Subject: Wheeled humanoid robot for hotel service

Hello,

We run robots in hotels and want one that guests can talk to face to face. It should be a wheeled humanoid with a head, two arms and two hands. It greets guests, shows them the way and hands them drinks. We plan on 60 a year.

It should stand between 1.5 and 1.95 m tall. With its arms hanging it must fit a floor space 600 mm wide and 750 mm long, for our service lifts. Two porters load it into a van, so we ask for 75 kg.

It takes cups up to 80 mm across from 750 mm tables and 1,100 mm counters, and carries up to 2 kg in each hand. It drives at 1 m/s on carpet and tile, crosses 8 mm door sills and parks on 1:12 ramps. It works four hours on a charge. Our chargers and spare batteries are 48 V. Use is indoors and dry, to IP20.

Guests will lean on it and children will run at it. It must stay standing when switched off. It needs an emergency stop to ISO 13850, and the arms must not drop when that is pressed. Staff must be able to free a stuck limb, or push the robot aside, with its drives dead.

A small robot workshop with its own machining will build it. Its printer takes pieces up to 380 mm long.

Please send us a layout with your reasons, and tell us plainly where it falls short.

Regards,
Head of guest technology

**Design reasoning**

Sizes are in mm. x points to the robot's left, y back, z up. Masses are estimates from the pieces, still to be weighed: 84 kg in all, of which the base is 43, the column and waist 24, the chest and head 8, and each arm 4.9, each figure rounded.

**1. What sets the loads**

- Arm stretched level with 2 kg in the palm, 555 from the shoulder: 2 x 9.81 x 0.555 = 11 N m. The arm's own 4.9 kg, taken 0.25 m out, adds 12, so the shoulder needs 23 N m.
- Crouched at a table, 46 kg lies about 0.20 m ahead of the ankle: 90 N m.
- Parked on 1:12: 827 N x 0.083 = 69 N along the slope.

**2. Standing up with the power off**

A two-wheel balancer is shorter, but falls when the stop is pressed. This robot stands on four castors, with two driven wheels between them. With the castors swivelled inward, the tipping edges lie 246 ahead of the column and 194 behind. Both arms stretched forward with 2 kg each bring the centre of mass about 75 ahead.

The wheels must follow the floor, so they are sprung. Two separate spring arms would leave sideways support to the castors, only 54 to 66 from the centre line. Both wheels therefore hang on one hinged cradle, which swings about 10 up and 10 down but cannot roll.

Two springs of about 158 N and some 94 N of cradle and wheels give 410 N on the floor. The front castors then carry about 139 N. A start at 1 m/s² takes off 84 x 1 x 575/496 = 97 N, so much stronger springs would lift them.

**3. Getting down to a table**

A telescopic column lowers the chest but leaves it over the base. With the upper arm hanging, the forearm 40° down and the hand level, the palm is 294 ahead of the shoulder. The toe reaches 338, so the hand would stop short of it.

A folding column also carries the shoulder forward. Shank and thigh are 395 and 340 long. With the ankle at 50°, knee at 100° and hip at 80°, the shoulder drops from 1,416 to 1,113 and moves 193 ahead. The palm is then at 762, and 486 ahead. The knee's top is at about 714, so it passes under a thin table top.

A turntable below, and roll and yaw at the waist, turn the body without turning the base.

**4. One joint pattern in four sizes**

Planetary gears with 0.1° of backlash at the ankle would move the shoulder 1.8 mm. Strain-wave gears avoid that and leave room for a hollow centre. Sixteen joints share one build: reducer, frameless motor, spring-applied brake, two encoder rings and driver board.

| Used at | Outside x length | Rated, N m |
|---|---|---|
| Column turn, ankle, knee | 135 x 115 | 178 |
| Hip, waist | 110 x 97 | 87 |
| Shoulder | 74 x 65 | 28 |
| Arm turn, elbow, forearm turn | 60 x 60 | 14 |

The shoulder's 23 N m fits 28. The elbow sees 2 x 9.81 x 0.345 = 7 N m, plus about 4 for forearm and hand, of 14. The knee at 60°/s and 178 N m gives 186 W, from a 750 W motor.

Ankle, knee, hip, shoulder roll and elbow sit in forks. In the ankle, a ball bearing about 118 from the output's crossed rollers shares the side load. Its inner ring floats by 0.6, so the fork doesn't clamp the joint.

Wrists and neck use bought 42 mm hollow servos of 4 N m. The wrist pitch needs about 3.

**5. Cables that survive the folding**

Loops outside the hinges would catch on guests and furniture. The leads pass through each of the sixteen joints on its axis, in a steel tube with a bore of 16 in the column and 8 in the arms. The column's three 4 mm leads lie 12.2 wide. Each of them ends in its own slim plug that passes the tube, so a harness comes out whole. Only two thin loops and a short servo lead run outside, at each wrist.

**6. A hand for an 80 mm cup**

Four fingers and a thumb are each pushed by a self-locking screw actuator, so a grip stays when power goes. A small servo swings the thumb. Tendons from the forearm would make a slimmer palm, but would have to cross two wrist axes.

The thumb's actuator gives 80 N on a lever of 6 mm at mid-stroke, its weakest point: 0.48 N m, or 14 N at the pad. At a friction of 0.6, two sides hold 17 N, while 2 kg weighs 20 N. The actuator's 130 N peak gives 27 N, which the screw then keeps.

**7. Stopping without dropping anything**

The stop button has two channels. They cut the torque of the column, arm and neck drives and close their brakes at once. The wheels brake, and two contactors in series open 1.2 s later. The wheel brakes hold 120 N, against 69 N on the ramp, and stop the robot from 1 m/s in 1²/(2 x 1.42) = 0.35 m.

A hold-to-run button and a selector at the back release one group of brakes straight from the batteries. Staff must hold a limb up first. Nobody can hold the whole column, so a relay must short each joint's dead motor, to let its limb sink slowly. Nothing watches the tipping edge meanwhile, so staff must let go of the button before the chest is over the toe.

**8. Making 60 a year**

- **Chassis:** 8 mm S235, laser-cut; its weight is useful low down.
- **Column and chest frames:** 6061, milled; the waist yoke is 7075. The shank's two module bores are cut in one set-up, which keeps ankle and knee parallel.
- **Arm frames:** 7075, milled, for strength in thin sections.
- **Module shells, shafts and tubes:** turned; bearing seats on the shafts are ground.
- **Hard covers:** PA12, sintered in powder and painted; those of the hands are dyed. Moulds would serve too few pieces. The 519 long shank skin is parted to fit the printer, as is the thigh's.
- **Chest panel, visor, ear lights:** tinted resin, printed and polished.
- **Waist flaps and belly lip:** pressed nitrile rubber, because the thigh pushes into them.
- **Bought:** hub wheels, castors, reducers, motors, brakes, bearings, servos, hand actuators, two 48 V 10 Ah packs, computer, cameras, lidars.

**9. Order of assembly and service**

1. Build and test each joint module on the bench. Press its dowel into the bare output flange, bolt on the flexspline, then press in the tube, so no press load crosses the rollers.
2. Fit castors, cradle, wheels, batteries, electrics and deck to the chassis.
3. Stack turntable, shank, thigh and the hip block with its waist-roll joint, and plug in the trunk; then fit the covers.
4. Add the chest frame with the waist-yaw joint, the neck servo and the arms with hands, then the chest's trays and covers.
5. Fit the head, test the stop and zero the joints.

For service, the front lid slides off the fuses and the skirts lift off the batteries with the column in place.

**10. Check against the brief**

| Target | Verdict |
|---|---|
| Height 1.5 to 1.95 m | Met: 1,746 upright |
| 600 x 750 floor space | Met: 536 x 645 |
| 75 kg | Missed: about 84 kg; 77 with both packs out. Mass low down keeps it upright, so would a tail lift do instead of porters? |
| Tables and counters | To be tested, as the soft loops at the wrist hang lower than the hand. By geometry, the 76 wide hand needs its palm at 788 to clear a table, and gets down to 762; upright, with the hand level, the palm is at 1,150 and 463 ahead, past the toe |
| 80 mm cups | Met: about 100 between thumb pad and fingers |
| 2 kg a hand | The arms' joints carry it; a smooth 2 kg object needs the actuator's peak, to be tested. To hold twice the weight, the thumb's needs a peak of 130 x 40 / 27 = 193 N |
| 1 m/s | Met: 573°/s on 200 mm wheels |
| 8 mm sills | To be tested: upright, the rear castors need about 180 N from rest, a friction of 0.44 |
| 1:12 parking | Met: 120 N against 69 |
| Four hours | To be tested: 960 Wh, less the tenth kept for releasing the brakes, allows 216 W, and electronics and open brakes take about 160 |
| 48 V | Met |
| IP20 | To be tested, chiefly from below |
| Standing when off | Met in the stances above; leaning guests to be tested, though 827 x 0.163 / 1.416 = 95 N at the shoulder tips it over a wheel and a rear castor. The base needs feet that spring out when it stands outside a lift, their reach to be worked out |
| Emergency stop, arms held | Provided, with one button, on the chest's back; to be tested to ISO 13850. A guest held in front can't reach it, so the front needs one too |
| Freeing by hand | Missed for the fingers, whose screws lock themselves, so each needs an end that a key can turn once the back of the hand is unscrewed; provided for limbs and wheels, to be tested |

Weak spots I accept, save where I name a change:

- The joint ranges include poses that would tip the robot. Only the controller prevents them. The ankle's 213 N m below already means 213 / (88 x 9.81) = 0.247 m, the very edge, so the safety controller must watch the angles itself and brake well short of it.
- In the worst permitted poses the ankle is estimated at 213 N m and the hip at 93. Both are over their ratings and under their peaks. The knee is estimated at 176 of 178.
- The controller also halves the waist roll when the waist is turned and the hip bent, or the hip is bent past 80°, and limits the nod when the head is turned. No hard stop backs either, nor is there one at the ends of the column's, arms' and neck's ranges. All of these need stops, the roll's and nod's at the reduced limits.
- The loaded, outstretched hand is estimated to sag about 5 mm.

I haven't yet worked these changes into the model that follows. Every one holds up its release, and so does your answer on the tail lift.

design.py (build123d, millimetres) builds the pieces and their assembly, and ends with product, the parts list, where each made piece names the folder of its shop programs. Part 1 of 4:

FILE: design.py
"""Wheeled humanoid service robot: two-wheel base, folding column, chest, head, two seven-axis arms and two six-axis hands."""
import math
from bisect import bisect
from collections import defaultdict
from dataclasses import dataclass
from functools import cache
from itertools import accumulate

from build123d import *


# ---------------------------------------------------------------- axes
WHEEL_D, WHEEL_W, WHEEL_X, WHEEL_Y = 200, 46, 243, -130
ANKLE_Z, SHANK, THIGH = 380, 395, 340
HIP_TO_ROLL, ROLL_TO_SHOULDER = 111, 190
SHOULDER_X, UPPER_ARM, FOREARM, WRIST = 168, 210, 220, 47
NECK_Z, HEAD_TOP = 152, 178
ARM_SEAM, FOREARM_SEAM = -100, -98

POSE = {"ankle": 10, "knee": 10, "waist yaw": 4, "neck yaw": 8,
        "right shoulder roll": 3, "right arm turn": -8, "right elbow": 12, "right forearm turn": 8, "right wrist pitch": -8, "right wrist flex": -3, "right thumb swing": 5,
        "left shoulder pitch": -6, "left shoulder roll": 5, "left elbow": 16, "left forearm turn": -40, "left wrist pitch": -7, "left wrist flex": 5, "left thumb swing": 45}

# ---------------------------------------------------------------- skin
# Rows are (z, half width, front y, back y, fullness, widest y): fullness 2 is an ellipse
WALL, THIN_WALL, BASE_TOP = 2.5, 2, 276
BASE_ROWS = [(45, 214, -236, 213, (7, 2.3), -70), (75, 215, -238, 215, (7, 2.3), -70), (165, 215, -238, 215, (7, 2.3), -70), (200, 212, -230, 212, (7, 2.3), -70),
             (220, 196, -210, 198, (6, 2.3), -64), (239, 158, -172, 168, (4, 2.2), -44), (257, 122, -130, 130, (2.5, 2.1), -16), (BASE_TOP, 99, -99, 99, 2, 0)]
# The low toe and heel over the castors, about the castors' swivel axes
TOE_ROWS = [(45, 158, -67, 104, 4, 16), (75, 159, -68, 104, 4, 16), (98, 158, -66, 103, 4, 16), (112, 148, -54, 92, 4, 16), (119, 126, -32, 70, 4, 16)]
HEEL_ROWS = [(45, 166, -85, 110, 4, 16), (62, 166, -85, 110, 4, 16), (85, 158, -76, 108, 4, 16), (110, 141, -57, 102, 4, 16), (132, 122, -38, 92, 4, 16), (141, 106, -24, 76, 4, 16)]


@dataclass(frozen=True)
class Caster:
    """A pair of castors: their swivel axes, wheel, trail and height."""
    x: float
    y: float
    d: float
    trail: float
    high: float


CASTERS = {"Caster": Caster(90, -270, 75, 24, 96), "Rear caster": Caster(82, 222, 100, 28, 121)}
TOE, HEEL = CASTERS.values()
SHANK_ROWS = [(-62, 61, -50, 50, 7.5), (-45, 61, -66, 66, 7.5), (-22, 61, -77, 77, 7.5), (0, 61, -80, 80, 7.5), (25, 61, -77, 77, 7.5), (55, 60, -66, 66, 7), (85, 56, -57, 57, 6),
              (125, 53, -54, 54, 5), (220, 56, -61, 60, 5), (315, 60, -74, 72, 6.5), (370, 61, -80, 79, 7.5), (395, 61, -80, 80, 7.5), (417, 61, -77, 77, 7.5), (440, 61, -66, 66, 7.5), (457, 61, -50, 50, 7.5)]
THIGH_ROWS = [(-82, 80, -82, 82, 4), (-40, 85, -82, 82, 4), (20, 87, -82, 82, 4), (110, 91, -80, 82, 3.6), (170, 95, -78, 82, 3.3), (240, 98, -77, 84, 3), (305, 95, -73, 84, 3),
              (355, 90, -71, 80, 3.2), (388, 86, -66, 72, 3.4)]
CHEST_ROWS = [(-250, 90, -90, 82, 2.8), (-215, 98, -112, 87, 3), (-150, 107, -122, 95, 3.2), (-80, 112, -126, 101, 3.3), (-20, 114, -120, 101, 3.4), (25, 115, -100, 90, 3.4),
              (50, 114, -74, 72, 3.4), (63, 97, -57, 60, 2.8), (76, 72, -47, 51, 2.3), (93, 48, -39, 41, 2.1), (112, 35, -34, 35, 2), (126, 33, -33, 33, 2)]
HEAD_ROWS = [(-40, 9, -74, -56, 2), (-36, 25, -85, -32, 2), (-22, 44, -97, 14, 2.1), (3, 60, -106, 44, 2.2), (38, 72, -112, 61, 2.2), (83, 77, -113, 70, 2.2), (HEAD_TOP, 76, -112, 70, 2.2)]
SHOULDER_ROWS = [(ARM_SEAM, 37, -39, 40, 2.5), (-75, 39, -44, 43, 2.7), (-45, 43, -51, 45, 3), (-15, 44, -53, 46, 3.4), (12, 44, -53, 46, 3.4), (29, 40, -51, 44, 3.4), (40, 31, -46, 39, 3.2),
                 (46, 20, -37, 30, 2.8), (49, 6, -22, 17, 2.4)]
SLEEVE_ROWS = [(-169, 35, -34, 35, 2.4), (-140, 36, -36, 37, 2.4), (ARM_SEAM - 1, 37, -39, 40, 2.5)]
FOREARM_ROWS = [(FOREARM_SEAM, 38, -36, 36, 2.6), (-70, 40, -37, 37, 2.8), (-40, 42, -37, 37, 3), (0, 43, -37, 37, 3.2), (34, 41, -37, 37, 3.2)]
CUFF_ROWS = [(-250, 27, -29, 29, 2.8), (-195, 30, -30, 30, 2.6), (-150, 33, -33, 33, 2.5), (FOREARM_SEAM - 1, 38, -36, 36, 2.6)]
DRUM_R, DRUM_HALF, DRUM_CUT, EAR_R, EAR_IN, EAR_OUT, PEDESTAL_R, SILL_Z = 78, 60, 62, 55, 63, 89, 98, 298
CHEEK_R, CHEEK_IN, WINDOW_TOP, NOTCH_HALF, NOTCH_Z, THIGH_TOP, HIP_R, HIP_HALF = 77, 63, 156, 51, 304, 384, 71, 49
WINDOW_RIM, NOTCH_RIM, RIM_BEVEL = (-68, 68), (-62, 72), (24, 16)  # where the bevels start in front and behind; their depth and width
BIB = [(-98, 140), (-96, 58), (-86, 20), (-73, -110), (73, -110), (86, 20), (96, 58), (98, 140)]
# The chest's hard covers end level with the arch. That leaves fingers 25 or more to the thigh at full waist roll, with the waist turned or the hip bent up to 80;
# the controller halves the roll beyond that
BELLY_HALF, BELLY_Z, FLANK_Z, LIP_Z, FLAP_Z = 64, -198, -189, -236, -246
BELLY = [(90, -262), (79, BELLY_Z - 16), (BELLY_HALF, BELLY_Z - 2), (BELLY_HALF, -150)]
ELBOW_R, ELBOW_HALF, ELBOW_NOTCH, ELBOW_CHEEK_R = 36, 30, -49, 31
TONGUE_X, TONGUE_R, CUFF_END = 16, 24, 28


def section(z, half, front, back, n_front, n_back, mid):
    """The outline of a skin at height z, widest at y = mid."""
    fine, spans = [], 16
    for k in range(401):
        t = k * math.pi / 400
        n, deep = (n_front, front - mid) if k < 200 else (n_back, back - mid)
        reach = (math.sin(t) ** n + abs(math.cos(t)) ** n) ** (-1 / n) if 0 < k < 400 else 1
        fine.append(Vector(half * reach * math.sin(t) * (k < 400), mid + deep * reach * abs(math.cos(t)), z))
    run = [0, *accumulate((b - a).length for a, b in zip(fine, fine[1:]))]
    spots = [(bisect(run, s := run[-1] * k / spans) - 1, s) for k in range(1, spans)]
    points = [fine[0], *(fine[i] + (fine[i + 1] - fine[i]) * ((s - run[i]) / (run[i + 1] - run[i])) for i, s in spots), fine[-1]]
    step = run[-1] / spans
    return Wire([Edge.make_spline([Vector(s * p.X, p.Y, z) for p in points], [Vector(s * step, 0, 0), Vector(-s * step, 0, 0)], parameters=list(range(spans + 1)), scale=False) for s in (1, -1)])


def even(rows, count):
    """Rows at even steps, on curves that pass through the given ones and never overshoot them."""
    steps = [math.hypot(b[0] - a[0], max(abs(v - u) for u, v in zip(a[1:4], b[1:4]))) for a, b in zip(rows, rows[1:])]
    rates = [[(v - u) / h for u, v in zip(a, b)] for a, b, h in zip(rows, rows[1:], steps)]
    slopes = [rates[0], *([2 * p * q / (p + q) if p * q > 0 else 0 for p, q in zip(a, b)] for a, b in zip(rates, rates[1:])), rates[-1]]
    out = []
    for i in range(count):
        s, k = i * sum(steps) / (count - 1), 0
        while k < len(steps) - 1 and s > steps[k]:
            s, k = s - steps[k], k + 1
        t, h = s / steps[k], steps[k]
        out.append([(1 + 2 * t) * (1 - t) ** 2 * a + t * (1 - t) ** 2 * h * p + t * t * (3 - 2 * t) * b + t * t * (t - 1) * h * q for a, b, p, q in zip(rows[k], rows[k + 1], slopes[k], slopes[k + 1])])
    return out


def inset(rows, wall, shut):
    """The rows one wall further in. An end that isn't shut runs 1 mm past the skin."""
    out = []
    for k, row in enumerate(rows):
        a, b = rows[max(k - 1, 0)], rows[min(k + 1, len(rows) - 1)]
        leans = [math.atan2(way * (b[i] - a[i]), b[0] - a[0]) for i, way in ((1, 1), (2, -1), (3, 1))]
        lift = wall * math.sin(max(leans, key=abs)) ** 3
        if k in (0, len(rows) - 1) and not shut[k > 0]:
            lift = 1 if k else -1
        half, front, back = ((wall - lift * math.sin(t)) / math.cos(t) for t in leans)
        out.append([row[0] + lift, row[1] - half, row[2] + front, row[3] - back, *row[4:]])
    return out


def body(rows, wall=0, dome=0, shut=(False, False), count=14):
    """A smooth solid along z through rows; with wall, the room inside it. dome closes the top over that height."""
    rows = [(*r[:4], *(r[4] if isinstance(r[4], tuple) else (r[4], r[4])), r[5] if len(r) > 5 else (r[2] + r[3]) / 2) for r in rows]
    if dome:
        z, half, front, back, *n, mid = rows.pop()
        rows += [(z - dome * (1 - math.sin(t)), half * math.cos(t), mid + (front - mid) * math.cos(t), mid + (back - mid) * math.cos(t), *n, mid) for t in map(math.radians, range(15, 86, 10))]
    rows = even(rows, count)
    return Solid.make_loft([section(*r) for r in (inset(rows, wall, shut) if wall else rows)])


# ---------------------------------------------------------------- sketching aids
CUT, KEEP = Mode.SUBTRACT, Mode.INTERSECT
BOTH, FAR = (-1, 1), 500
FACING = {"+z": Rot(0, 0, 0), "-z": Rot(180, 0, 0), "+x": Rot(0, 90, 0), "-x": Rot(0, -90, 0), "+y": Rot(-90, 0, 0), "-y": Rot(90, 0, 0)}


def facing(way, x=0, y=0, z=0):
    """A place whose z axis points that way."""
    return Pos(x, y, z) * FACING[way]


def polar(r, angle):
    return r * math.cos(math.radians(angle)), r * math.sin(math.radians(angle))


def outline(points, radii=0):
    """A polygon with rounded corners: one radius for all, or one for each."""
    radii = radii if isinstance(radii, (list, tuple)) else [radii] * len(points)
    turning = sum(a[0] * b[1] - a[1] * b[0] for a, b in zip(points, [*points[1:], points[0]]))
    with BuildSketch() as s:
        Polygon(*(points if turning > 0 else points[::-1]), align=None)
        for point, r in zip(points, radii):
            if r:
                fillet(s.vertices().sort_by_distance((*point, 0))[0], r)
    return s.sketch


def symmetric(half, radii):
    """An outline from its right half."""
    return outline(half + [(-u, v) for u, v in half[::-1]], radii + radii[::-1])


def rect(u0, u1, v0, v1, r=0):
    return outline([(u0, v0), (u1, v0), (u1, v1), (u0, v1)], r)


def grown(sketch, by):
    with BuildSketch() as s:
        add(sketch)
        offset(amount=by)
    return s.sketch


def discs(d, *centres):
    with BuildSketch() as s:
        with Locations(*(centres or [(0, 0)])):
            Circle(d / 2)
    return s.sketch


def lobe(a, ra, b, rb):
    """Two circles and the tangents between them."""
    way = math.degrees(math.atan2(b[1] - a[1], b[0] - a[0]))
    spread = math.degrees(math.acos((ra - rb) / math.dist(a, b)))
    on = lambda c, r, angle: Vector(c) + Vector(polar(r, way + angle))
    with BuildSketch() as s:
        with BuildLine():
            ThreePointArc(on(a, ra, spread), on(a, ra, 180), on(a, ra, -spread))
            Line(on(a, ra, -spread), on(b, rb, -spread))
            ThreePointArc(on(b, rb, -spread), on(b, rb, 0), on(b, rb, spread))
            Line(on(b, rb, spread), on(a, ra, spread))
        make_face()
    return s.sketch


def arch(r, centre, foot):
    """A half round about (0, centre) with straight sides to v = foot."""
    with BuildSketch() as s:
        with BuildLine():
            Polyline((-r, centre), (-r, foot), (r, foot), (r, centre))
            ThreePointArc((r, centre), (0, centre + math.copysign(r, centre - foot)), (-r, centre))
        make_face()
    return s.sketch


def pad(sketch, axis, a, b, mode=Mode.ADD):
    """Extrudes a sketch along an axis from a to b. Its coordinates are (y, z), (x, z) or (x, y)."""
    a, b = sorted((a, b))
    plane = {"x": Plane.YZ.offset(a), "y": Plane.XZ.offset(-b), "z": Plane.XY.offset(a)}[axis]
    return extrude(plane * sketch, amount=b - a, dir=plane.z_dir, mode=mode)


def spin(sketch, at=Pos(), mode=Mode.ADD):
    """Revolves a sketch in (radius, z) about the z axis of a place."""
    return revolve(at * (Plane.XZ * sketch), Axis.Z.located(at), mode=mode)


def bevelled(points):
    """A turned profile: a third number at a corner is its chamfer."""
    out = []
    for before, here, after in zip([points[-1], *points], points, [*points[1:], points[0]]):
        p = Vector(here[:2])
        out += [tuple(p + (Vector(q[:2]) - p).normalized() * here[2])[:2] for q in (before, after)] if len(here) > 2 else [here]
    return outline(out)


def tube(outer, inner, z0, z1):
    with BuildPart() as p:
        spin(rect(inner / 2, outer / 2, z0, z1))
    return p.part


def mirrored(part, plane=Plane.YZ):
    with BuildPart() as p:
        mirror(part, plane)
    return p.part


# ---------------------------------------------------------------- outer bodies; with a wall, the room inside them
LIDAR_HALF, LIDAR_FLOOR, LIDAR_Y, BAY_Y = 42, 208, (-188, 165), (-158, 134)
FLANK = lobe((0, -10), 42, (0, 236), 20)


@cache
def base_loft(wall=0):
    return body(BASE_ROWS, wall, count=24)


@cache
def base_skin(wall=0):
    with BuildPart() as p:
        add(base_loft(wall))
        for y, turn, rows in ((TOE.y, 0, TOE_ROWS), (HEEL.y, 180, HEEL_ROWS)):
            add(Pos(0, y) * Rot(0, 0, turn) * body(rows, wall, shut=(False, True), count=16))
        pad(rect(-LIDAR_HALF - 5 + wall, LIDAR_HALF + 5 - wall, 200, 274 - wall, [0, 0, 38 - wall, 38 - wall]), "y", BAY_Y[0] - 4 + wall, -70)  # ridge from the pedestal to the front lidar
        for y, way in zip(BAY_Y, BOTH):
            pad(rect(-LIDAR_HALF - wall, LIDAR_HALF + wall, y - way * wall, way * FAR, 10 + wall), "z", LIDAR_FLOOR - wall, FAR, CUT)
    return p.part


@cache
def fork_skin(wall=0):
    """The black pedestal with its two ears."""
    with BuildPart() as p:
        pad(lobe((0, ANKLE_Z), EAR_R - wall, (0, 230), EAR_R + 14 - wall), "x", -EAR_OUT + wall, EAR_OUT - wall)
        fillet(p.edges().filter_by(Axis.X, reverse=True), 10 - wall)
        pad(rect(-EAR_IN - wall, EAR_IN + wall, SILL_Z - wall, 2 * FAR), "y", -FAR, FAR, CUT)
        pad(rect(-FAR, FAR, -FAR, FAR), "z", 0, BASE_TOP + 1.5 - wall, CUT)
        spin(rect(0, PEDESTAL_R - wall, BASE_TOP + 1.5 - wall, SILL_Z - 3 - wall, [0, 0, 12 - wall, 0]))
    return p.part


@cache
def drum_skin(r, half, edge, wall=0):
    with BuildPart() as p:
        spin(rect(0, r - wall, wall - half, half - wall, [0, edge - wall, edge - wall, 0]), facing("+x") * Rot(0, 0, 30))
    return p.part


@cache
def shank_skin(wall=0):
    return body(SHANK_ROWS, wall, count=30)


@cache
def thigh_skin(wall=0):
    """Forked at the knee and notched at the hip; both openings have a bevelled rim, and a crease runs round either flank."""
    window = lambda more: rect(-CHEEK_IN - more, CHEEK_IN + more, -FAR, WINDOW_TOP + more, 16 + more)
    notch = lambda more: rect(-NOTCH_HALF - more, NOTCH_HALF + more, NOTCH_Z - more, 2 * FAR, 16 + more)
    with BuildPart() as crease:
        pad(FLANK - grown(FLANK, -1.5), "x", -FAR, FAR)
        add(body(THIGH_ROWS, 0.8), mode=CUT)
    with BuildPart() as p:
        add(body(THIGH_ROWS, wall))
        if not wall:
            add(crease.part, mode=CUT)
        pad(lobe((0, 0), CHEEK_R - wall, (0, FAR), 2 * CHEEK_R - wall), "x", -FAR, FAR, KEEP)
        pad(rect(-90, 90, -FAR, THIGH_TOP - wall, 46 - wall), "x", -FAR, FAR, KEEP)
        pad(symmetric([(200 - wall, -110), (84 - wall, THIGH_TOP - wall)], [0, 20 - wall]), "y", -FAR, FAR, KEEP)
        for opening, rims in ((window, WINDOW_RIM), (notch, NOTCH_RIM)):
            pad(opening(wall), "y", -FAR, FAR, CUT)
            for way, y in zip(BOTH, rims):
                y -= way * wall / 3
                loft([Plane.XZ.offset(-y - way * deep) * opening(wall + wide) for deep, wide in ((0, 0), RIM_BEVEL)], ruled=True, mode=CUT)
    return p.part


@cache
def chest_skin(wall=0):
    return body(CHEST_ROWS, wall, count=34)


@cache
def head_skin(wall=0):
    return body(HEAD_ROWS, wall, dome=88, shut=(True, True), count=26)


@cache
def shoulder_skin(wall=0):
    return body(SHOULDER_ROWS, wall, shut=(False, True), count=22)


@cache
def sleeve_skin(wall=0):
    return body(SLEEVE_ROWS, wall, count=5)


@cache
def forearm_skin(wall=0):
    with BuildPart() as p:
        add(body(FOREARM_ROWS, wall, count=8))
        pad(lobe((0, 0), ELBOW_CHEEK_R - wall, (0, -110), 52 - wall), "x", -FAR, FAR, KEEP)
    return p.part


@cache
def cuff_skin(wall=0):
    with BuildPart() as p:
        add(body(CUFF_ROWS, wall, count=6))
        pad(lobe((0, -FOREARM), TONGUE_R - wall, (0, -90), 66 - wall), "x", -FAR, FAR, KEEP)
        pad(rect(-FAR, TONGUE_X - wall, -FAR, CUFF_END - FOREARM + wall, 4), "y", -FAR, FAR, CUT)
    return p.part


# ---------------------------------------------------------------- screws and their holes
# Cap screws are class 12.9, set with medium thread locker.
PITCH = {2: 0.4, 2.5: 0.45, 3: 0.5, 4: 0.7, 5: 0.8, 6: 1, 8: 1.25, 10: 1.5}
CLEARANCE = {2: 2.4, 2.2: 2.6, 2.5: 2.9, 2.9: 3.4, 3: 3.4, 4: 4.5, 5: 5.5, 6: 6.6, 8: 9}
HEAD_D = {2: 3.8, 2.2: 4.2, 2.5: 4.5, 2.9: 5.5, 3: 5.5, 4: 7, 5: 8.5, 6: 10, 8: 13}
COUNTERBORE = {2: 4.4, 2.2: 4.8, 2.5: 5.2, 2.9: 6.2, 3: 6.2, 4: 7.8, 5: 9.5, 6: 11, 8: 14}
PILOT = {2.2: 1.7, 2.9: 2.3}


@dataclass(frozen=True)
class Screws:
    """Like screws: each place is the middle of the face that a head bears on; grip is what lies between head and thread."""
    d: float
    length: float
    grip: float
    places: tuple

    @property
    def name(self):
        return f"Tapping screw {self.d}x{self.length}" if self.d in PILOT else f"Screw M{self.d}x{self.length}"

    def at(self, place):
        return Screws(self.d, self.length, self.grip, tuple(place * p for p in self.places))


def screws(d, length, grip, way, *points):
    return Screws(d, length, grip, tuple(facing(way, *p) for p in points))


def bolt_circle(d, length, grip, pcd, angles, z, way="+z"):
    return screws(d, length, grip, way, *((*polar(pcd / 2, a), z) for a in angles))


def bores(places, steps):
    """Cuts a stepped hole at each place: steps are (diameter, from z, to z), from the top down."""
    with BuildPart() as tool:
        spin(outline([(0, steps[0][1]), *(p for d, a, b in steps for p in ((d / 2, a), (d / 2, b))), (0, steps[-1][2])]))
    with Locations(*places):
        add(tool.part, mode=CUT)


def clearance_holes(s, sunk=0, d=None):
    bores(s.places, [(COUNTERBORE[s.d], sunk, 0)] * bool(sunk) + [(d or CLEARANCE[s.d], 0, -s.grip)])


def tapped_holes(s, through=0):
    """Threads that run two pitches past the tips, or through that thickness; pilot holes for tapping screws."""
    if s.d in PILOT:
        return bores(s.places, [(PILOT[s.d], -s.grip, -s.length - 1)])
    end = -s.length - round(2 * PITCH[s.d], 1)
    bores(s.places, [(s.d, -s.grip, -s.grip - through)] if through else [(s.d, -s.grip, end), (s.d - PITCH[s.d], end, end - round(2 * PITCH[s.d], 1))])


def female(s, depth):
    """The tapped holes of a bought unit."""
    return [{"male": False, "d": s.d, "pitch": PITCH[s.d], "from": tuple((p * Pos(0, 0, -s.grip)).position), "to": tuple((p * Pos(0, 0, -s.grip - depth)).position)} for p in s.places]


def screw(d, length):
    """ISO 4762 cap screw, or pan-head tapping screw."""
    high, point = (0.83 * d, (0.1 * d, 0.8 * d)) if d in PILOT else (d, (0.38 * d, 0.12 * d))
    with BuildPart() as p:
        spin(bevelled([(0, high), (HEAD_D[d] / 2, high, 0.33 * d if d in PILOT else 0.1 * d), (HEAD_D[d] / 2, 0), (d / 2, 0), (d / 2, point[1] - length), (point[0], -length), (0, -length)]))
        with BuildSketch(Plane.XY.offset(high)):
            RegularPolygon(0.4 * d, 6, major_radius=False)
        extrude(amount=-0.55 * high, mode=CUT)
    return p.part


def dowel(d, length):
    with BuildPart() as p:
        spin(bevelled([(0, 0), (d / 2, 0, d / 10), (d / 2, length, d / 10), (0, length)]))
    return p.part


# ---------------------------------------------------------------- the parts list, the links and the order of assembly
PIECES, SHAPES, COPIES, BODIES, BODY_OF = {}, {}, defaultdict(list), defaultdict(list, base=[]), {}
FRAME = {"base": Pos()}
JOINS, JOINTS, COUPLES, LOOPS, DRIVES, CABLES, ORDER, TOOLS, STOPS, SPRINGS = ([] for _ in range(10))
WAY = {"+x": (1, 0, 0), "-x": (-1, 0, 0), "+y": (0, 1, 0), "-y": (0, -1, 0), "+z": (0, 0, 1), "-z": (0, 0, -1)}
SIDES, OUTWARD = ("right", "left"), {-1: "-x", 1: "+x"}
SILVER, BLACK, GLOSS, ANODISED = "#9aa6b4 paint", "#17171a paint", "#08080c plastic", "black anodised"
AL, HARD_AL, SHEET_AL = "aluminium 6061-T6", "aluminium 7075-T6", "aluminium 5052-H32"


def made(name, shape, material, finish, **more):
    PIECES[name], SHAPES[name] = {"folder": name.lower().replace(" ", "_"), "material": material, "finish": finish, **more}, shape


def bought(name, shape, sold_as, grams=None, finish=None, material=None, **more):
    PIECES[name] = {k: v for k, v in dict(bought=sold_as, grams=grams, finish=finish, material=material, **more).items() if v is not None}
    SHAPES[name] = shape


def point(link, p=(0, 0, 0), at=Pos()):
    return tuple((FRAME[link] * at * Pos(*p)).position)


def direction(link, way, at=Pos()):
    return tuple(Vector(point(link, WAY.get(way, way), at)) - Vector(point(link, at=at)))


def fit(name, link, at=Pos()):
    """Places a copy of a piece on a link, and gives its name."""
    COPIES[name].append(FRAME[link] * at)
    copy = f"{name}-{len(COPIES[name])}"
    BODIES[link].append(copy)
    BODY_OF[copy] = link
    return copy


def put(copies, way=None, travel=60, at=Pos()):
    """A step of the assembly. The way it comes from is in the frame of the first copy's link; a list of moves is a path."""
    copies = [copies] if isinstance(copies, str) else list(copies)
    if isinstance(way, list):
        return [{"put": copies, "path": [direction(BODY_OF[copies[0]], move, at) for move in way]}]
    return [{"put": copies, "from": direction(BODY_OF[copies[0]], way, at), "travel": travel} if way else {"put": copies}]


def group(name, link, steps, way, travel=60, at=Pos()):
    BODY_OF["@" + name] = link
    return [{"group": name, "steps": steps}] + put("@" + name, way, travel, at)


def drive_in(s, link, at=Pos(), reach=5):
    if s.name not in PIECES:
        bought(s.name, lambda: screw(s.d, s.length), f"TAPPING {s.d}x{s.length}" if s.d in PILOT else f"ISO4762 M{s.d}x{s.length}", finish="blackened steel")
    return put([fit(s.name, link, at * p) for p in s.places], "+z", s.length + reach, at * s.places[0])


def join(a, b, how):
    JOINS.append([a, b, how])


def hinge(name, on, moves, at, axis, limits=None, then=Pos(), **more):
    """Hangs a link on another, turned to the stance; limits are from the straight pose."""
    angle = POSE.get(name, 0)
    FRAME[moves] = FRAME[on] * at * Location((0, 0, 0), WAY[axis], angle) * then
    JOINTS.append({"name": name, "type": "hinge", "on": on, "moves": moves, "at": point(on, at=at), "axis": direction(on, axis, at), **({"range": [v - angle for v in limits]} if limits else {}), **more})


def copies_of(name):
    piece = SHAPES[name]()
    return [place * piece for place in COPIES[name]]


# ---------------------------------------------------------------- rotary joint modules
@dataclass(frozen=True)
class Module:
    """A joint module. Its output face is z = 0, and all depths run from there toward -z."""
    size: int  # torque class
    gear_set: tuple  # the flat strain-wave set of that class: its size, rated and peak N m
    ratio: int
    rated: float  # N m, the lesser of what motor and gear set give
    watts: int
    od: float
    bolts: tuple  # through the reducer into the link: thread, length, circle, count
    output: tuple  # flange: diameter, thickness, pilot
    out_bolts: tuple  # thread, circle, count
    race: float  # depth of the crossed roller bearing's outer ring
    cup: float  # flexspline diameter
    cup_bolts: tuple  # through the flexspline's boss into the back of the flange: thread, length, circle, count
    gear: float  # depth of the reducer
    flange: float
    barrel: float  # housing diameter, h7 in the link's H7 bore
    stator: tuple  # outside, bore, length
    brake: float  # its length; it reaches back round the rear bearing's boss
    bearing: tuple  # name, bore, outside, width
    tube: tuple  # outside, bore
    small: tuple  # screws: thread of the small ones, lengths for reducer, board, cover, brake and end shield
    board: tuple  # name, diameter, thickness, screw circle, angles
    length: float
    stub: float  # from the rear face to the opposite bearing
    grams: tuple  # outer ring, output ring, circular spline, flexspline, wave generator, stator, rotor, brake

    shoulder = property(lambda m: m.gear + m.flange)
    web = property(lambda m: m.shoulder + m.stator[2] + m.brake + 2)  # the end shield's face for the brake
    shield = property(lambda m: m.web - BRAKE_NEST)  # front of the rear bearing
    shield_back = property(lambda m: m.shield + m.bearing[3] + 1.5)
    board_at = property(lambda m: m.shield_back + ENCODER_ROOM)
    spacer = property(lambda m: 2.5 if m.size < 20 else 3.5)
    web_back = property(lambda m: m.board_at - m.spacer)
    floor = property(lambda m: m.length - (2 if m.size < 20 else 2.5))
    lead_r = property(lambda m: m.stator[0] / 2 - 3.5)
    lead_d = property(lambda m: 2 if m.size < 20 else 4)
    lead_angle = property(lambda m: 270 if m.size < 20 else 210)
    lead_at = property(lambda m: polar(m.lead_r, m.lead_angle))
    spigot = property(lambda m: m.cup / 2 + 0.5)
    brake_pilot = property(lambda m: m.bearing[2] / 2 + 1.5)
    lining = property(lambda m: 0.9 if m.size < 20 else 1.3)  # thickness of the brake's disc and of its counter plate
    magnet = property(lambda m: m.brake - 2 * (m.lining + BRAKE_AIR))
    disc_r = property(lambda m: m.lead_r - m.lead_d / 2 - 1.3)
    flats = property(lambda m: m.bearing[1] + 0.6)  # across the flats that drive the brake disc
    bush = property(lambda m: (m.tube[0] + 2, 8 if m.size < 20 else 10))  # steadies the output tube in the rotor shaft: outside, length
    tube_head = property(lambda m: (m.output[2] - 4, m.output[1] - 1.5))  # diameter, length
    cup_boss = property(lambda m: 2.4 if m.size < 20 else 5)  # the flexspline's thickness under its bolts
    cup_pilot = property(lambda m: m.tube_head[0])  # on the back of the flange, in the flexspline's bore; its end takes the anvil behind the tube's head
    pin = property(lambda m: (3, 12, 5) if m.size < 20 else (5, 16, 6))  # dowels: diameter, length, how far they enter a link
    pin_seat = property(lambda m: m.pin[0] - TIGHT)
    pin_eye = property(lambda m: m.pin[0] + TIGHT)
    case_pin = property(lambda m: facing("-z", *polar(m.bolts[2] / 2, 210 if m.bolts[3] == 6 else 180), -m.shoulder))
    output_pin = property(lambda m: Pos(0, m.out_bolts[1] / 2))
    rim = property(lambda m: m.web_back - 1.2)  # where the cover meets the end shield
    socket_w = property(lambda m: 8 if m.size < 20 else 24)
    socket_y = property(lambda m: math.sqrt((m.barrel / 2 - 0.1) ** 2 - (m.socket_w / 2) ** 2))  # its face lies within the barrel, and so passes the link's bore
    socket_t = property(lambda m: 8 if m.size < 20 else 14)
    plug = property(lambda m: (3.6, 6.5, 3.5) if m.size < 20 else (7, 8, 7))  # diameter, length outside the socket, length inside it
    poles = property(lambda m: ((-2, 2.7), (-2, 6.9), (1.9, 4.8)) if m.size < 20 else ((-POLE_PITCH, 7), (POLE_PITCH, 7), (0, 7)))  # plus, return and signals: sideways, and from the cover's floor
    lane_z = property(lambda m: -m.board_at - (4.2 if m.size < 20 else 6.5))  # where the harness crosses the board
    idle = property(lambda m: FORK_BEARING if m.size < 20 else m.bearing)  # the bearing on the far side of a fork

    def spread(self, count):
        return [k * 360 / count + (0 if count == 6 else 180 / count) for k in range(count)]

    @property
    def journals(self):
        """Diameter, from and to of the rotor shaft's ground seats: 0.03 tight in the wave generator, m5 in the bearings."""
        d = self.bearing[1]
        return (d - 0.97, 1.5 - self.gear, 7.5 - self.gear), (d + 0.01, -self.gear - self.bearing[3], 1.5 - self.gear), (d + 0.01, -self.shield_back - 1.5, -self.shield)

    @property
    def mount(self):
        d, length, pcd, count = self.bolts
        return bolt_circle(d, length, self.shoulder - d - 1.5, pcd, self.spread(count), -d - 1.5)

    @property
    def reducer_screws(self):
        d = self.bolts[0]
        return bolt_circle(d, self.small[1], self.small[1] - self.flange + 0.5, self.bolts[2], (90, 270), self.small[1] + 0.5 - self.shoulder)

    def output_screws(self, length, grip):
        d, pcd, count = self.out_bolts
        return bolt_circle(d, length, grip, pcd, self.spread(count), grip)

    @property
    def cup_screws(self):
        d, length, pcd, count = self.cup_bolts
        return bolt_circle(d, length, self.cup_boss, pcd, self.spread(count), -self.output[1] - self.cup_boss, "-z")

    @property
    def board_screws(self):
        top = self.board_at + self.board[2]
        return bolt_circle(self.small[0], self.small[2], top - self.web_back, self.board[3], self.board[4], -top, "-z")

    @property
    def cover_screws(self):
        return bolt_circle(self.small[0], self.small[3], self.length - self.web - 1, (self.barrel + self.stator[0]) / 2, COVER_ANGLES, -self.length, "-z")

    @property
    def shield_screws(self):
        return bolt_circle(self.small[0], self.small[5], self.rim - self.web - 1, (self.barrel + self.stator[0]) / 2, (0, 180), -self.rim, "-z")

    @property
    def brake_screws(self):
        head = self.web_back - self.small[0]
        return bolt_circle(self.small[0], self.small[4], head - self.web, self.board[3] + 1, [self.lead_angle + a for a in (60, 180, 300)], -head, "-z")


ENCODER_ROOM, PILOT_H, PLAY, SEAL_Z, BRAKE_AIR, BRAKE_NEST = 4.5, 2, 0.03, -2.5, 0.1, 4
TIGHT, FLOAT = 0.02, 0.6  # a dowel's or a tube's interference; the end play of a fork's idle bearing
SOCKET_FLANGE, POLE_PITCH, SIGNAL_PLUG_L, HEAD_NOTCH, GAP_PAD = 4, 7.5, 6.8, 7, (38, 6, 2.5)
COVER_ANGLES, RELIEF_W, RELIEF_SPAN = (30, 150, 270), 4, 98  # the smallest cover is relieved for the board between its screws: cutter, degrees
# On the driver boards: the row of transistors, and the plugs
BRIDGE_Y, COLUMN_PLUGS = 21, {"motor": (0, 14.8), "supply": (17.5, -8), "signals": (-18, -22), "brake": (-28, 8)}
ARM_PLUGS = {"motor": (0, 9.7), "supply": (9.5, -9), "signals": (-8.5, -14.5), "brake": (-12.3, 12.7)}
SMALL_BEARING, FORK_BEARING, LARGE_BEARING = ("6702", 15, 21, 4), ("6802", 15, 24, 5), ("6805", 25, 37, 7)
ARM_BOARD, COLUMN_BOARD = ("Arm driver board", 44, 1, 31, (0, 180)), ("Column driver board", 68, 1.6, 59, (0, 180))
M14 = Module(14, (17, 16, 37), 100, 14, 80, 60, (2.5, 25, 54, 4), (42, 7, 20), (3, 34, 4), 11, 43, (2.5, 6, 21, 10), 20, 4, 48, (38, 24, 10), 10, SMALL_BEARING, (10, 8), (2, 20, 6, 16, 6, 6), ARM_BOARD, 60, 2.5,
             (95, 65, 85, 15, 48, 42, 14, 50))
M17 = Module(17, (20, 28, 60), 120, 28, 150, 74, (3, 30, 67, 4), (50, 8, 20), (4, 40, 4), 12, 51, (3, 6, 24, 10), 23, 5, 60, (50, 32, 11), 10, SMALL_BEARING, (10, 8), (2, 20, 6, 16, 6, 6), ARM_BOARD, 65, 2.5,
             (175, 110, 180, 23, 66, 80, 35, 95))
M25 = Module(25, (32, 96, 245), 120, 87, 400, 110, (4, 45, 100, 6), (68, 10, 32), (5, 54, 6), 16, 81, (5, 10, 36, 10), 33, 7, 82, (70, 46, 16), 14, LARGE_BEARING, (18, 16), (3, 35, 10, 30, 10, 10), COLUMN_BOARD, 97, 7,
             (510, 250, 520, 80, 180, 230, 110, 260))
M32 = Module(32, (40, 206, 453), 160, 178, 750, 135, (5, 55, 120, 8), (88, 14, 32), (6, 70, 8), 22, 102, (6, 12, 44, 10), 42, 8, 100, (86, 56, 23), 15, LARGE_BEARING, (18, 16), (3, 40, 10, 30, 10, 10), COLUMN_BOARD, 115, 7,
             (1080, 620, 870, 150, 320, 500, 240, 450))
MODULES = (M14, M17, M25, M32)


def housing(m):
    """Motor housing: flange and spigot for the reducer, seats for the front bearing and the stator."""
    seat, bore, end = m.bearing[2] / 2 + 0.012, m.stator[0] / 2, -m.web - 1
    with BuildPart() as p:
        spin(bevelled([(seat - 1, 1 - m.gear), (m.spigot, 1 - m.gear, 0.3), (m.spigot, -m.gear), (m.od / 2, -m.gear, 0.3), (m.od / 2, -m.shoulder, 0.3), (m.barrel / 2 - PLAY / 2, -m.shoulder),
                       (m.barrel / 2 - PLAY / 2, end, 0.5), (bore, end, 0.5), (bore, -m.shoulder - 1), (bore - 1.5, -m.shoulder - 1), (bore - 1.5, -m.shoulder), (seat, -m.shoulder, 0.3), (seat, -m.gear), (seat - 1, -m.gear)]))
        clearance_holes(m.mount)
        tapped_holes(m.reducer_screws, through=m.flange)
        tapped_holes(m.cover_screws)
        tapped_holes(m.shield_screws)
        bores([m.case_pin], [(m.pin_seat, 0, -m.flange)])
    return p.part


def rotor_shaft(m, stock=0):
    """Hollow shaft: nose for the wave generator, two journals, the rotor's seat, two flats for the brake disc, and a seat for the output tube's bush. stock is left for grinding."""
    (small, step, nose), (journal, front, _), (_, end, rear) = m.journals
    tip, r, seat, bore, bush = small / 2 + stock, journal / 2 + stock, journal / 2 + 1, m.tube[0] / 2 + 0.5, m.bush[0] / 2
    with BuildPart() as p:
        spin(bevelled([(bore, nose), (tip, nose, 0.3 + stock), (tip, step), (r, step, 0.2), (r, front), (seat, front, 0.3), (seat, rear, 0.3), (r, rear), (r, end, 0.3 + stock),
                       (bush, end, 0.3), (bush, end + m.bush[1]), (bore, end + m.bush[1])]))
        for s in BOTH:
            pad(rect(-seat, seat, s * m.flats / 2, s * journal), "z", rear, m.brake - m.web, CUT)
    return p.part


def end_shield(m):
    """Closes the motor, and carries the rear bearing, the brake and the driver board. The brake sits on the bearing's boss, and the encoder ring lies in a recess behind it."""
    seat, spigot, back, recess = m.bearing[2] / 2 + 0.005, m.stator[0] / 2 - PLAY / 2, -m.shield_back, m.bearing[1] / 2 + 5.5
    with BuildPart() as p:
        spin(bevelled([(seat, 1 - m.shield, 0.3), (m.brake_pilot, 1 - m.shield, 0.3), (m.brake_pilot, -m.web), (spigot, -m.web, 0.3), (spigot, -m.web - 1), (m.barrel / 2 - 0.1, -m.web - 1),
                       (m.barrel / 2 - 0.1, -m.rim), (spigot, -m.rim), (spigot, -m.web_back, 0.3), (recess, -m.web_back), (recess, back), (seat - 1.2, back), (seat - 1.2, back + 1), (seat, back + 1)]))
        clearance_holes(m.cover_screws)
        clearance_holes(m.shield_screws)
        clearance_holes(m.brake_screws, sunk=m.small[0])
        tapped_holes(m.board_screws, through=m.web_back - m.web)
        bores([Pos(*m.lead_at)], [(m.lead_d + 1.5, -m.web, -m.web_back)])  # motor and brake leads
    return p.part


def relief_arcs(m):
    """Radius, first angle and span of the middle of each relief in a cover whose bore is smaller than its board."""
    return [(m.board[1] / 2 + 0.3 - RELIEF_W / 2, a + 60 - RELIEF_SPAN / 2, RELIEF_SPAN) for a in COVER_ANGLES if m.board[1] > m.stator[0]]


def arc_slot(r, start, span, width):
    with BuildSketch() as s:
        with BuildLine(mode=Mode.PRIVATE):
            middle = CenterArc((0, 0), r, start, span)
        SlotArc(middle, width)
    return s.sketch


def rear_cover(m):
    """Cup over the driver board, with a slot for the module's socket and the hollow journal for the bearing on the far side of a fork."""
    r, bore, step, end = m.idle[1] / 2 - PLAY / 2, m.tube[0] / 2 + 0.5, FLOAT - m.length - m.stub, -m.length - m.stub - m.idle[3]
    with BuildPart() as p:
        spin(bevelled([(m.stator[0] / 2, -m.rim, 0.3), (m.barrel / 2 - 0.1, -m.rim), (m.barrel / 2 - 0.1, -m.length, 0.3), (r + 1.2, -m.length), (r + 1.2, step), (r, step), (r, end, 0.5),
                       (bore, end), (bore, -m.floor, 1), (m.stator[0] / 2, -m.floor)]))
        clearance_holes(m.cover_screws)
        pad(rect(-m.socket_w / 2, m.socket_w / 2, 0, FAR), "z", -m.floor, 0, CUT)
        pad(rect(-FAR, FAR, -HEAD_NOTCH / 2, HEAD_NOTCH / 2), "z", -m.rim - m.small[0] - 0.5, 0, CUT)  # over the end shield's screws
        for arc in relief_arcs(m):
            pad(arc_slot(*arc, RELIEF_W), "z", -m.floor, 0, CUT)
    return p.part


def output_tube(m):
    """Carries the cables and the output angle back through the rotor. Its bell-mouthed head is pressed into the output flange, to a shoulder, and its far end runs in the rotor shaft's bush."""
    r, bore, head, deep, end = m.tube[0] / 2 - PLAY / 2, m.tube[1] / 2, (m.tube_head[0] + TIGHT) / 2, m.tube_head[1], -m.shield_back - 3
    with BuildPart() as p:
        spin(bevelled([(head - 1.2, 0), (head, 0, 0.2), (head, -deep, 0.4), (r, -deep), (r, end, 0.3), (bore, end, 0.4), (bore, -4)]))
    return p.part


def driver_board(m):
    """Notched for the motor and brake leads; in the arms also for the socket and for the cover's screws."""
    name, d, thick, pcd, angles = m.board
    notches = [(m.lead_angle, 3.2, m.lead_r - m.lead_d / 2 - 0.5)]  # angle, half width, inner radius
    if m.size < 20:
        notches += [(90, m.socket_w / 2 + 0.3, m.socket_y - m.socket_t - 0.3), *((a, 3.2, m.stator[0] / 2 - 0.5) for a in COVER_ANGLES[:2])]
    with BuildPart() as p:
        with BuildSketch():
            Circle(d / 2)
            Circle(m.tube[1] / 2 + 0.5, mode=CUT)
            with Locations(*(polar(pcd / 2, a) for a in angles)):
                Circle(m.small[0] / 2 + 0.1, mode=CUT)
            for angle, half, r in notches:
                add(Rot(0, 0, -angle) * rect(r, d, -half, half, 1), mode=CUT)
        extrude(amount=thick)
    return p.part


def roller_track(m, r):
    top, bottom = SEAL_Z - 0.2, 0.7 - m.output[1]
    return [(r, top), (r + (top - bottom) / 2, (top + bottom) / 2), (r, bottom)]


def roller_outer(m):
    r, back = m.output[0] / 2 + 0.03, 0.5 - m.output[1]
    with BuildPart() as p:
        spin(bevelled([(m.od / 2, -m.race), (m.od / 2, -1, 0.3 if m.size < 30 else 2), (r + 2, -1), (r + 2, SEAL_Z), (r, SEAL_Z), *roller_track(m, r), (r, back), (m.cup / 2 + 1, back), (m.cup / 2 + 1, -m.race)]))
        clearance_holes(m.mount, sunk=20)
        clearance_holes(m.reducer_screws, sunk=20)
    return p.part


def output_ring(m):
    (d, thick, pilot), (head, deep), rear = m.output, m.tube_head, m.cup_pilot / 2 - PLAY / 2
    with BuildPart() as p:
        spin(bevelled([(head / 2, PILOT_H, 0.5), (pilot / 2 - PLAY / 2, PILOT_H, 0.5), (pilot / 2 - PLAY / 2, 0), (d / 2, 0), *roller_track(m, d / 2), (d / 2, -thick),
                       (rear, -thick), (rear, -thick - PILOT_H, 0.5), (m.tube[0] / 2 + 0.5, -thick - PILOT_H), (m.tube[0] / 2 + 0.5, -deep), (head / 2, -deep)]))
        tapped_holes(m.output_screws(0, 0), through=thick - 0.5)
        tapped_holes(m.cup_screws)
        bores([m.output_pin], [(m.pin_seat, 0, m.pin[2] - m.pin[1])])
    return p.part


def circular_spline(m):
    r, (_, long, out) = m.cup / 2, m.pin
    with BuildPart() as p:
        spin(outline([(r + 1, -m.race), (m.od / 2, -m.race), (m.od / 2, -m.gear), (m.spigot + 0.5, -m.gear), (m.spigot + 0.02, 0.5 - m.gear), (m.spigot + 0.02, 1.2 - m.gear),
                      (r + 0.1, 1.2 - m.gear), (r + 0.1, 7.5 - m.gear), (r + 1, 7.5 - m.gear)]))
        clearance_holes(m.mount)
        clearance_holes(m.reducer_screws)
        bores([m.case_pin], [(m.pin_eye, 0, out - long - 0.5)])
    return p.part


def flexspline(m):
    r, bore, top = m.cup / 2, m.cup_pilot / 2, -m.output[1]
    with BuildPart() as p:
        spin(bevelled([(bore, top, 0.3), (r, top), (r, 1.5 - m.gear), (r - 0.6, 1.5 - m.gear), (r - 0.6, top - 0.6), (r / 2 + 2, top - 0.6), (r / 2 + 2, top - m.cup_boss), (bore, top - m.cup_boss)]))
        clearance_holes(m.cup_screws)
    return p.part


def brake_body(m):
    """Magnet and armature behind the disc, counter plate in front of it, 1 clear of the stator's windings."""
    bore, r, pilot, back, front = m.bearing[1] / 2 + 2.8, m.stator[0] / 2 - 0.5, m.brake_pilot + PLAY / 2, -m.web, m.brake - m.web
    with BuildPart() as p:
        spin(outline([(pilot + 0.3, back), (r, back), (r, front), (bore, front), (bore, front - m.lining), (m.disc_r + 0.3, front - m.lining), (m.disc_r + 0.3, back + m.magnet), (bore, back + m.magnet),
                      (bore, 1.2 - m.shield), (pilot, 1.2 - m.shield), (pilot, back + 0.3)]))
        tapped_holes(m.brake_screws, through=m.magnet - 0.2)
        pad(Rot(0, 0, m.lead_angle - 90) * arch(m.lead_d / 2 + 0.5, m.lead_r, FAR), "z", -FAR, 0, CUT)
    return p.part


def brake_disc(m):
    """Friction disc, whose hub slides on the flats of the rotor shaft."""
    bore, back = m.bearing[1] + 2.05, m.magnet + BRAKE_AIR - m.web
    with BuildPart() as p:
        pad(discs(2 * m.disc_r), "z", back, back + m.lining)
        pad(discs(bore + 2.5), "z", 1.5 - m.shield, back)
        pad(discs(bore) & rect(-FAR, FAR, -m.flats / 2 - PLAY, m.flats / 2 + PLAY), "z", -FAR, 0, CUT)
    return p.part


def plug_outline(m, signals, less=0):
    half = m.plug[0] / 2 - less
    return rect(-half, half, less - SIGNAL_PLUG_L / 2, SIGNAL_PLUG_L / 2 - less, 0.8) if signals and m.size < 20 else discs(2 * half)


def plug_nose(m, signals, play=0):
    """Keyed by a flat."""
    d = m.plug[0]
    return plug_outline(m, signals, round(d / 9, 1) - play) & Rot(0, 0, 45) * rect(-FAR, (SIGNAL_PLUG_L if signals else d) / 3 + play, -FAR, FAR)


def module_socket(m):
    """Its face is y = 0, and it stands on the cover's floor at z = 0. Its flange fills the cover's slot."""
    half, under = m.socket_w / 2 - 0.05, m.web_back if m.size < 20 else m.board_at + m.board[2]
    with BuildPart() as p:
        pad(rect(-half, half, 0, m.floor - m.rim - 0.1), "y", -SOCKET_FLANGE, 0)
        pad(rect(-half, half, 0, m.floor - under - 0.2), "y", -m.socket_t, 0)
        for k, pole in enumerate(m.poles):
            pad(Pos(*pole) * plug_nose(m, k == 2, 0.02), "y", -m.plug[2], 0, CUT)
    return p.part


def module_plug(m, signals):
    """Plus, return and signals each have a plug of their own, which passes the output tube beside the other leads. So a harness goes in and comes out whole."""
    with BuildPart() as p:
        pad(plug_outline(m, signals), "y", 0, m.plug[1])
        pad(plug_nose(m, signals), "y", -m.plug[2], 0)
    return p.part


def board_bush(m):
    """Lines the board's bore, where the harness turns into the output tube."""
    r, thick = m.tube[1] / 2, m.board[2]
    with BuildPart() as p:
        spin(outline([(r, -0.5), (r + 0.47, -0.5), (r + 0.47, thick), (r + 1, thick), (r + 1, thick + 0.4), (r, thick + 0.4)], [0, 0, 0, 0, 0, 0.7]))
    return p.part


def gap_pad():
    with BuildPart() as p:
        pad(rect(-GAP_PAD[0] / 2, GAP_PAD[0] / 2, -GAP_PAD[1] / 2, GAP_PAD[1] / 2), "z", 0, GAP_PAD[2])
    return p.part

def encoder_ring(m):
    """The motor's ring, hollowed so that the output's ring nests in it and one board reads both. Its fine poles lie on the outer 2 mm, and their field dies out before the output's sensor."""
    r, top = m.bearing[1] / 2, -m.shield_back - 0.2
    with BuildPart() as p:
        spin(outline([(r + 0.02, top), (r + 5, top), (r + 5, top - 2.8), (r + 1.5, top - 2.8), (r + 1.5, top - 1.3), (r + 0.02, top - 1.3)]))
    return p.part


def bearing_ring(bearing, outer):
    name, d, od, width = bearing
    race = (d + 0.32 * (od - d)) / 2 + 0.02 * outer
    track = [(race, 0), (race, width / 4), (race + width / 4, width / 2), (race, 3 * width / 4), (race, width)]
    with BuildPart() as p:
        spin(bevelled([*track, *(((od if outer else d) / 2, z, 0.3) for z in (width, 0))]))
    return p.part


def make_housing_14():
    return housing(M14)


def make_rotor_shaft_14():
    return rotor_shaft(M14)


def make_end_shield_14():
    return end_shield(M14)


def make_rear_cover_14():
    return rear_cover(M14)


def make_output_tube_14():
    return output_tube(M14)


def make_housing_17():
    return housing(M17)


def make_rotor_shaft_17():
    return rotor_shaft(M17)


def make_end_shield_17():
    return end_shield(M17)


def make_rear_cover_17():
    return rear_cover(M17)


def make_output_tube_17():
    return output_tube(M17)


def make_housing_25():
    return housing(M25)


def make_rotor_shaft_25():
    return rotor_shaft(M25)


def make_end_shield_25():
    return end_shield(M25)


def make_rear_cover_25():
    return rear_cover(M25)


def make_output_tube_25():
    return output_tube(M25)


def make_housing_32():
    return housing(M32)


def make_rotor_shaft_32():
    return rotor_shaft(M32)


def make_end_shield_32():
    return end_shield(M32)


def make_rear_cover_32():
    return rear_cover(M32)


def make_output_tube_32():
    return output_tube(M32)


made("Housing 14", make_housing_14, AL, "aluminium")
made("Rotor shaft 14", make_rotor_shaft_14, "alloy steel 42CrMo4", "blackened steel")
made("End shield 14", make_end_shield_14, AL, "aluminium")
made("Rear cover 14", make_rear_cover_14, HARD_AL, ANODISED)
made("Output tube 14", make_output_tube_14, "stainless steel 304", "stainless steel")
made("Housing 17", make_housing_17, AL, "aluminium")
made("Rotor shaft 17", make_rotor_shaft_17, "alloy steel 42CrMo4", "blackened steel")
made("End shield 17", make_end_shield_17, AL, "aluminium")
made("Rear cover 17", make_rear_cover_17, HARD_AL, ANODISED)
made("Output tube 17", make_output_tube_17, "stainless steel 304", "stainless steel")
made("Housing 25", make_housing_25, AL, "aluminium")
made("Rotor shaft 25", make_rotor_shaft_25, "alloy steel 42CrMo4", "blackened steel")
made("End shield 25", make_end_shield_25, AL, "aluminium")
made("Rear cover 25", make_rear_cover_25, HARD_AL, ANODISED)
made("Output tube 25", make_output_tube_25, "stainless steel 304", "stainless steel")
made("Housing 32", make_housing_32, AL, "aluminium")
made("Rotor shaft 32", make_rotor_shaft_32, "alloy steel 42CrMo4", "blackened steel")
made("End shield 32", make_end_shield_32, AL, "aluminium")
made("Rear cover 32", make_rear_cover_32, HARD_AL, ANODISED)
made("Output tube 32", make_output_tube_32, "stainless steel 304", "stainless steel")


def make_arm_driver_board():
    return driver_board(M14)


def make_column_driver_board():
    return driver_board(M25)


def list_module(m):
    n, g, (_, d, od, _) = m.size, m.grams, m.bearing
    reducer = f"flat strain wave reducer size {m.gear_set[0]}, {m.ratio}:1, {m.gear_set[1]} N m rated, {m.gear_set[2]} N m peak, with crossed roller output bearing and lip seal"
    motor = f"frameless torque motor {m.stator[0]} x {m.stator[2]}, 48 V {m.watts} W"
    brake = f"spring-applied brake {m.stator[0] - 1} x {m.brake} mm, {round(m.gear_set[2] / m.ratio, 1)} N m, 48 V 4 W"
    top, cup_thread = -m.shoulder - 1, m.cup_screws.length - m.cup_boss + 2 * PITCH[m.cup_screws.d]
    bought(f"Crossed roller ring {n}", lambda: roller_outer(m), reducer, g[0], "blackened steel", "steel")
    bought(f"Output flange {n}", lambda: output_ring(m), reducer, g[1], "steel", "steel", threads=female(m.output_screws(0, 0), m.output[1] - 0.5) + female(m.cup_screws, cup_thread))
    bought(f"Lip seal {n}", lambda: tube(m.output[0] + 4.06, m.output[0], SEAL_Z, -1.1), reducer, 2, "black rubber", "rubber NBR")
    bought(f"Circular spline {n}", lambda: circular_spline(m), reducer, g[2], "steel", "steel")
    bought(f"Flexspline {n}", lambda: flexspline(m), reducer, g[3], "steel", "steel")
    bought(f"Wave generator {n}", lambda: tube(m.cup - 1.3, d - 1, 1.5 - m.gear, 7.5 - m.gear), reducer, g[4], "steel", "steel")
    bought(f"Stator {n}", lambda: tube(m.stator[0] - 0.04, m.stator[1], top - m.stator[2], top), motor, g[5], "copper", "steel")
    bought(f"Rotor {n}", lambda: tube(m.stator[1] - 1, d + 2.05, top - m.stator[2], top), motor, g[6], "steel", "steel")
    bought(f"Brake {n}", lambda: brake_body(m), brake, g[7], "blackened steel", "steel", threads=female(m.brake_screws, m.magnet - 0.2))
    bought(f"Brake disc {n}", lambda: brake_disc(m), brake, round(g[7] / 11), "steel", "steel")


for module in MODULES:
    list_module(module)
CONNECTORS = {"Arm": "keyed latching connector set: two single poles of 2 mm, 15 A, plus and return of opposite gender, and 2 x 5 signal contacts at 1 mm",
              "Column": "keyed latching connector set with holders: two single poles of 4 mm, 40 A, plus and return of opposite gender, and a 19-way micro circular, 3 A"}
for module, kind in ((M14, "Arm"), (M25, "Column")):
    _, bore, outside, _ = module.bearing
    made(module.board[0], make_arm_driver_board if module is M14 else make_column_driver_board, "FR4", "green plastic")
    bought(f"Wave spring {outside}", lambda d=outside: tube(d - 0.6, d - 3.6, 0, 0.5), f"wave spring washer {outside} mm, 1.2 free, 0.5 fitted", 0.3, "steel", "spring steel", flexible=True)
    bought(f"{kind} motor encoder ring", lambda m=module: encoder_ring(m), f"magnetic encoder ring {bore + 10} x {bore}, 28 poles, on a steel carrier", 3, "blackened steel", "steel")
    bought(f"{kind} output encoder ring", lambda m=module: tube(m.bearing[1] + 2, m.tube[0] + 0.01, 0, 1.2), f"magnetic encoder ring {bore + 2} x {module.tube[0]}, 2 poles", 2, "blackened steel", "steel")
    bought(f"{kind} lead bush", lambda m=module: tube(m.lead_d + 1.45, m.lead_d + 0.4, 0, m.web_back - m.web), f"nylon cable bush for a {module.lead_d + 1.5} mm hole", 0.1, "white plastic", "PA6")
    bought(f"{kind} board bush", lambda m=module: board_bush(m), f"flanged nylon cable bush for a {module.tube[1] + 1} mm hole", 0.1, "white plastic", "PA6")
    bought(f"{kind} tube bush", lambda m=module: tube(m.bush[0] + 0.04, m.tube[0] + 0.02, 0, m.bush[1] - 0.2), f"PTFE-lined wrapped bush {module.tube[0]} x {module.bush[0]} x {module.bush[1]}", 3, "steel", "steel")
    bought(f"{kind} socket", lambda m=module: module_socket(m), CONNECTORS[kind], module.socket_w / 4, "black plastic")
    for use in ("power", "signal"):
        bought(f"{kind} {use} plug", lambda m=module, use=use: module_plug(m, use == "signal"), CONNECTORS[kind], 0.4 if module is M14 else 2, "black plastic")
    bought("Pin {}x{}".format(*module.pin), lambda m=module: dowel(*m.pin[:2]), "ISO2338 {}x{}".format(*module.pin))
    bought(f"Spacer M{module.small[0]}", lambda m=module: tube(2 * m.small[0], m.small[0] + 0.2, 0, m.spacer), f"spacer sleeve M{module.small[0]} x {module.spacer}", 0.2 if module.size < 20 else 0.6, "brass", "brass")
# The ball bearings are closed on both sides, which keeps the reducers' grease from the brakes.
for sizes, closure, grams in ((SMALL_BEARING, "ZZ", 2), (FORK_BEARING, "2RS", None), (LARGE_BEARING, "2RS", None)):
    for ring in ("inner", "outer"):
        bought(f"Bearing {sizes[0]} {ring}", lambda b=sizes, ring=ring: bearing_ring(b, ring == "outer"), "ball bearing {0} {4}, {1} x {2} x {3}".format(*sizes, closure), grams, "steel", "steel")
bought("Gap pad", gap_pad, "self-adhesive thermal gap pad 38 x 6 x 3, 6 W/mK", 1.8, "#8a8f96 rubber", "rubber")


def ball_bearing(bearing, outer_link, inner_link, at):
    """Both rings of a bearing; at is in the frame of the outer ring's link."""
    return fit(f"Bearing {bearing[0]} outer", outer_link, at), fit(f"Bearing {bearing[0]} inner", inner_link, FRAME[inner_link].inverse() * FRAME[outer_link] * at)


SEATS = {}


def output_place(joint, case, out, at):
    """Where a drive's output lies on its own link, and which way it turns with the joint."""
    main = next(j for j in JOINTS if j["name"] == joint)
    sense = round(Vector(main["axis"]).dot(Vector(direction(case, "+z", at)))) * (1 if main["moves"] == out else -1)
    return FRAME[out].inverse() * FRAME[case] * at * Rot(0, 0, sense * POSE.get(joint, 0)), sense


def dowel_in(m, link, into, at):
    """Presses in the dowel that stands out of the face at that place."""
    pin = fit("Pin {}x{}".format(*m.pin), link, at * Pos(0, 0, m.pin[2] - m.pin[1]))
    join(pin, into, "press")
    return put(pin, "+z", 20, at)


def joint_module(joint, m, case, out, at, seat, peak, speed):
    """Builds a module on the bench, slides it into the bore of the link named case, and bolts it there. seat is the place of its output on the link named out."""
    n, rotor, kind, width = m.size, joint + " rotor", m.board[0].split()[0], m.bearing[3]
    on_out, sense = output_place(joint, case, out, at)
    hinge(rotor, case, rotor, at, "+z")
    SEATS[joint] = (m, case, out, at, on_out)
    shell, shield, stator, brake, cover, ring, seal, spline = (fit(f"{name} {n}", case, at) for name in ("Housing", "End shield", "Stator", "Brake", "Rear cover", "Crossed roller ring", "Lip seal", "Circular spline"))
    shaft, magnets, disc, generator = (fit(f"{name} {n}", rotor) for name in ("Rotor shaft", "Rotor", "Brake disc", "Wave generator"))
    flange, cup, pipe = (fit(f"{name} {n}", out, seat) for name in ("Output flange", "Flexspline", "Output tube"))
    front, rear = (ball_bearing(m.bearing, case, rotor, at * Pos(0, 0, -depth - width)) for depth in (m.gear, m.shield))
    spring = fit(f"Wave spring {m.bearing[2]}", case, at * Pos(0, 0, 1 - m.shield_back))
    tube_bush = fit(f"{kind} tube bush", rotor, Pos(0, 0, m.journals[2][1]))
    motor_ring = fit(f"{kind} motor encoder ring", rotor, Pos(0, 0, (M14 if kind == "Arm" else M25).shield_back - m.shield_back))
    output_code = fit(f"{kind} output encoder ring", out, seat * Pos(0, 0, -m.shield_back - 3))
    spacers = [fit(f"Spacer M{m.small[0]}", case, at * Pos(*polar(m.board[3] / 2, a), -m.board_at)) for a in m.board[4]]
    board, liner = (fit(name, case, at * facing("-z", z=-m.board_at)) for name in (m.board[0], f"{kind} board bush"))
    lead_bush, socket = fit(f"{kind} lead bush", case, at * Pos(*m.lead_at, -m.web_back)), fit(f"{kind} socket", case, at * Pos(0, m.socket_y, -m.floor))
    for a, b in ((lead_bush, shield), (liner, board), (socket, cover), (stator, shell), (magnets, shaft), (motor_ring, shaft), (output_code, pipe), (front[0], shell)):
        join(a, b, "glue")
    for a, b in ((front[1], shaft), (rear[1], shaft), (generator, shaft), (tube_bush, shaft), (pipe, flange)):
        join(a, b, "press")
    COUPLES.append({"follows": rotor, "drive": joint, "ratio": -sense * m.ratio, "between": [generator, cup], "unit": True})
    DRIVES.append({"joint": joint, "by": [stator, magnets], "rated": min(m.rated, peak), "peak": peak, "speed": speed, "brake": True})
    step = lambda way, *copies: [{"put": list(copies), "from": direction(case, way, at), "travel": m.length + 20}]
    back = put(shield) + step("+z", lead_bush) + step("+z", spring) + step("+z", *rear) + step("+z", brake, disc) + drive_in(m.brake_screws, case, at)
    if kind == "Column":  # leads the transistors' heat into the end shield
        back += bonded("Gap pad", case, shield, direction("base", "-z", at), at * Pos(0, -BRIDGE_Y, -m.web_back - GAP_PAD[2]))
    # The reducer comes as a kit, with flexspline and wave generator loose. The dowel is pressed in while the flange's bare back lies on a ring anvil, and the flexspline is then bolted on,
    # on degreased faces. The tube is pressed in last, against a hollow anvil that bears on the flange's pilot through the flexspline's bore. Neither press loads rollers or diaphragm.
    reducer = (put([ring, flange, seal, spline]) + dowel_in(m, out, flange, seat * m.output_pin)
               + step("-z", cup) + drive_in(m.cup_screws, out, seat, m.gear) + step("+z", pipe))
    # The wave generator is pressed on while both ends of the shaft are open to the press; the rest of the reducer then slides over it.
    # Before the cover goes on, the three plugs of its socket's harness are fed through the output tube, the signals' first.
    steps = (put(shell) + dowel_in(m, case, shell, at * m.case_pin) + step("-z", *front) + step("-z", stator)
             + group(rotor, case, put(shaft) + step("-z", tube_bush) + step("-z", magnets), "-z", m.length, at) + step("+z", generator)
             + group(joint + " shield", case, back, "-z", 40, at) + drive_in(m.shield_screws, case, at)
             + group(joint + " reducer", case, reducer, "+z", m.length + 20, at)
             + drive_in(m.reducer_screws, case, at) + step("-z", motor_ring) + step("-z", output_code)
             + step("-z", *spacers) + step("-z", board) + step("-z", liner) + drive_in(m.board_screws, case, at)
             + group(joint + " cover", case, put(cover) + step("+z", socket), "-z", 40, at) + drive_in(m.cover_screws, case, at))
    return group(joint + " module", case, steps, "+z", m.length + 20, at) + drive_in(m.mount, case, at)


def plug_set(m, link, at, way="+y"):
    plugs = [fit(f"{m.board[0].split()[0]} {use} plug", link, at * Pos(x, 0, z)) for use, (x, z) in zip(("power", "power", "signal"), m.poles)]
    return put(plugs, way, m.plug[2] + 3, at)


def plug_in(*joints):
    """Plugs the leads that come from the joint before into the socket in a module's side."""
    seats = (SEATS[joint] for joint in joints)
    return [step for m, case, _, at, _ in seats for step in plug_set(m, case, at * Pos(0, m.socket_y, -m.floor))]


def dowel_hole(m, at):
    """Reamed for a sliding fit, with the drill's run-out."""
    d, _, deep = m.pin
    bores([at], [(d - 0.15, deep + 1.5, deep + 0.5), (m.pin_eye, deep + 0.5, 0)])
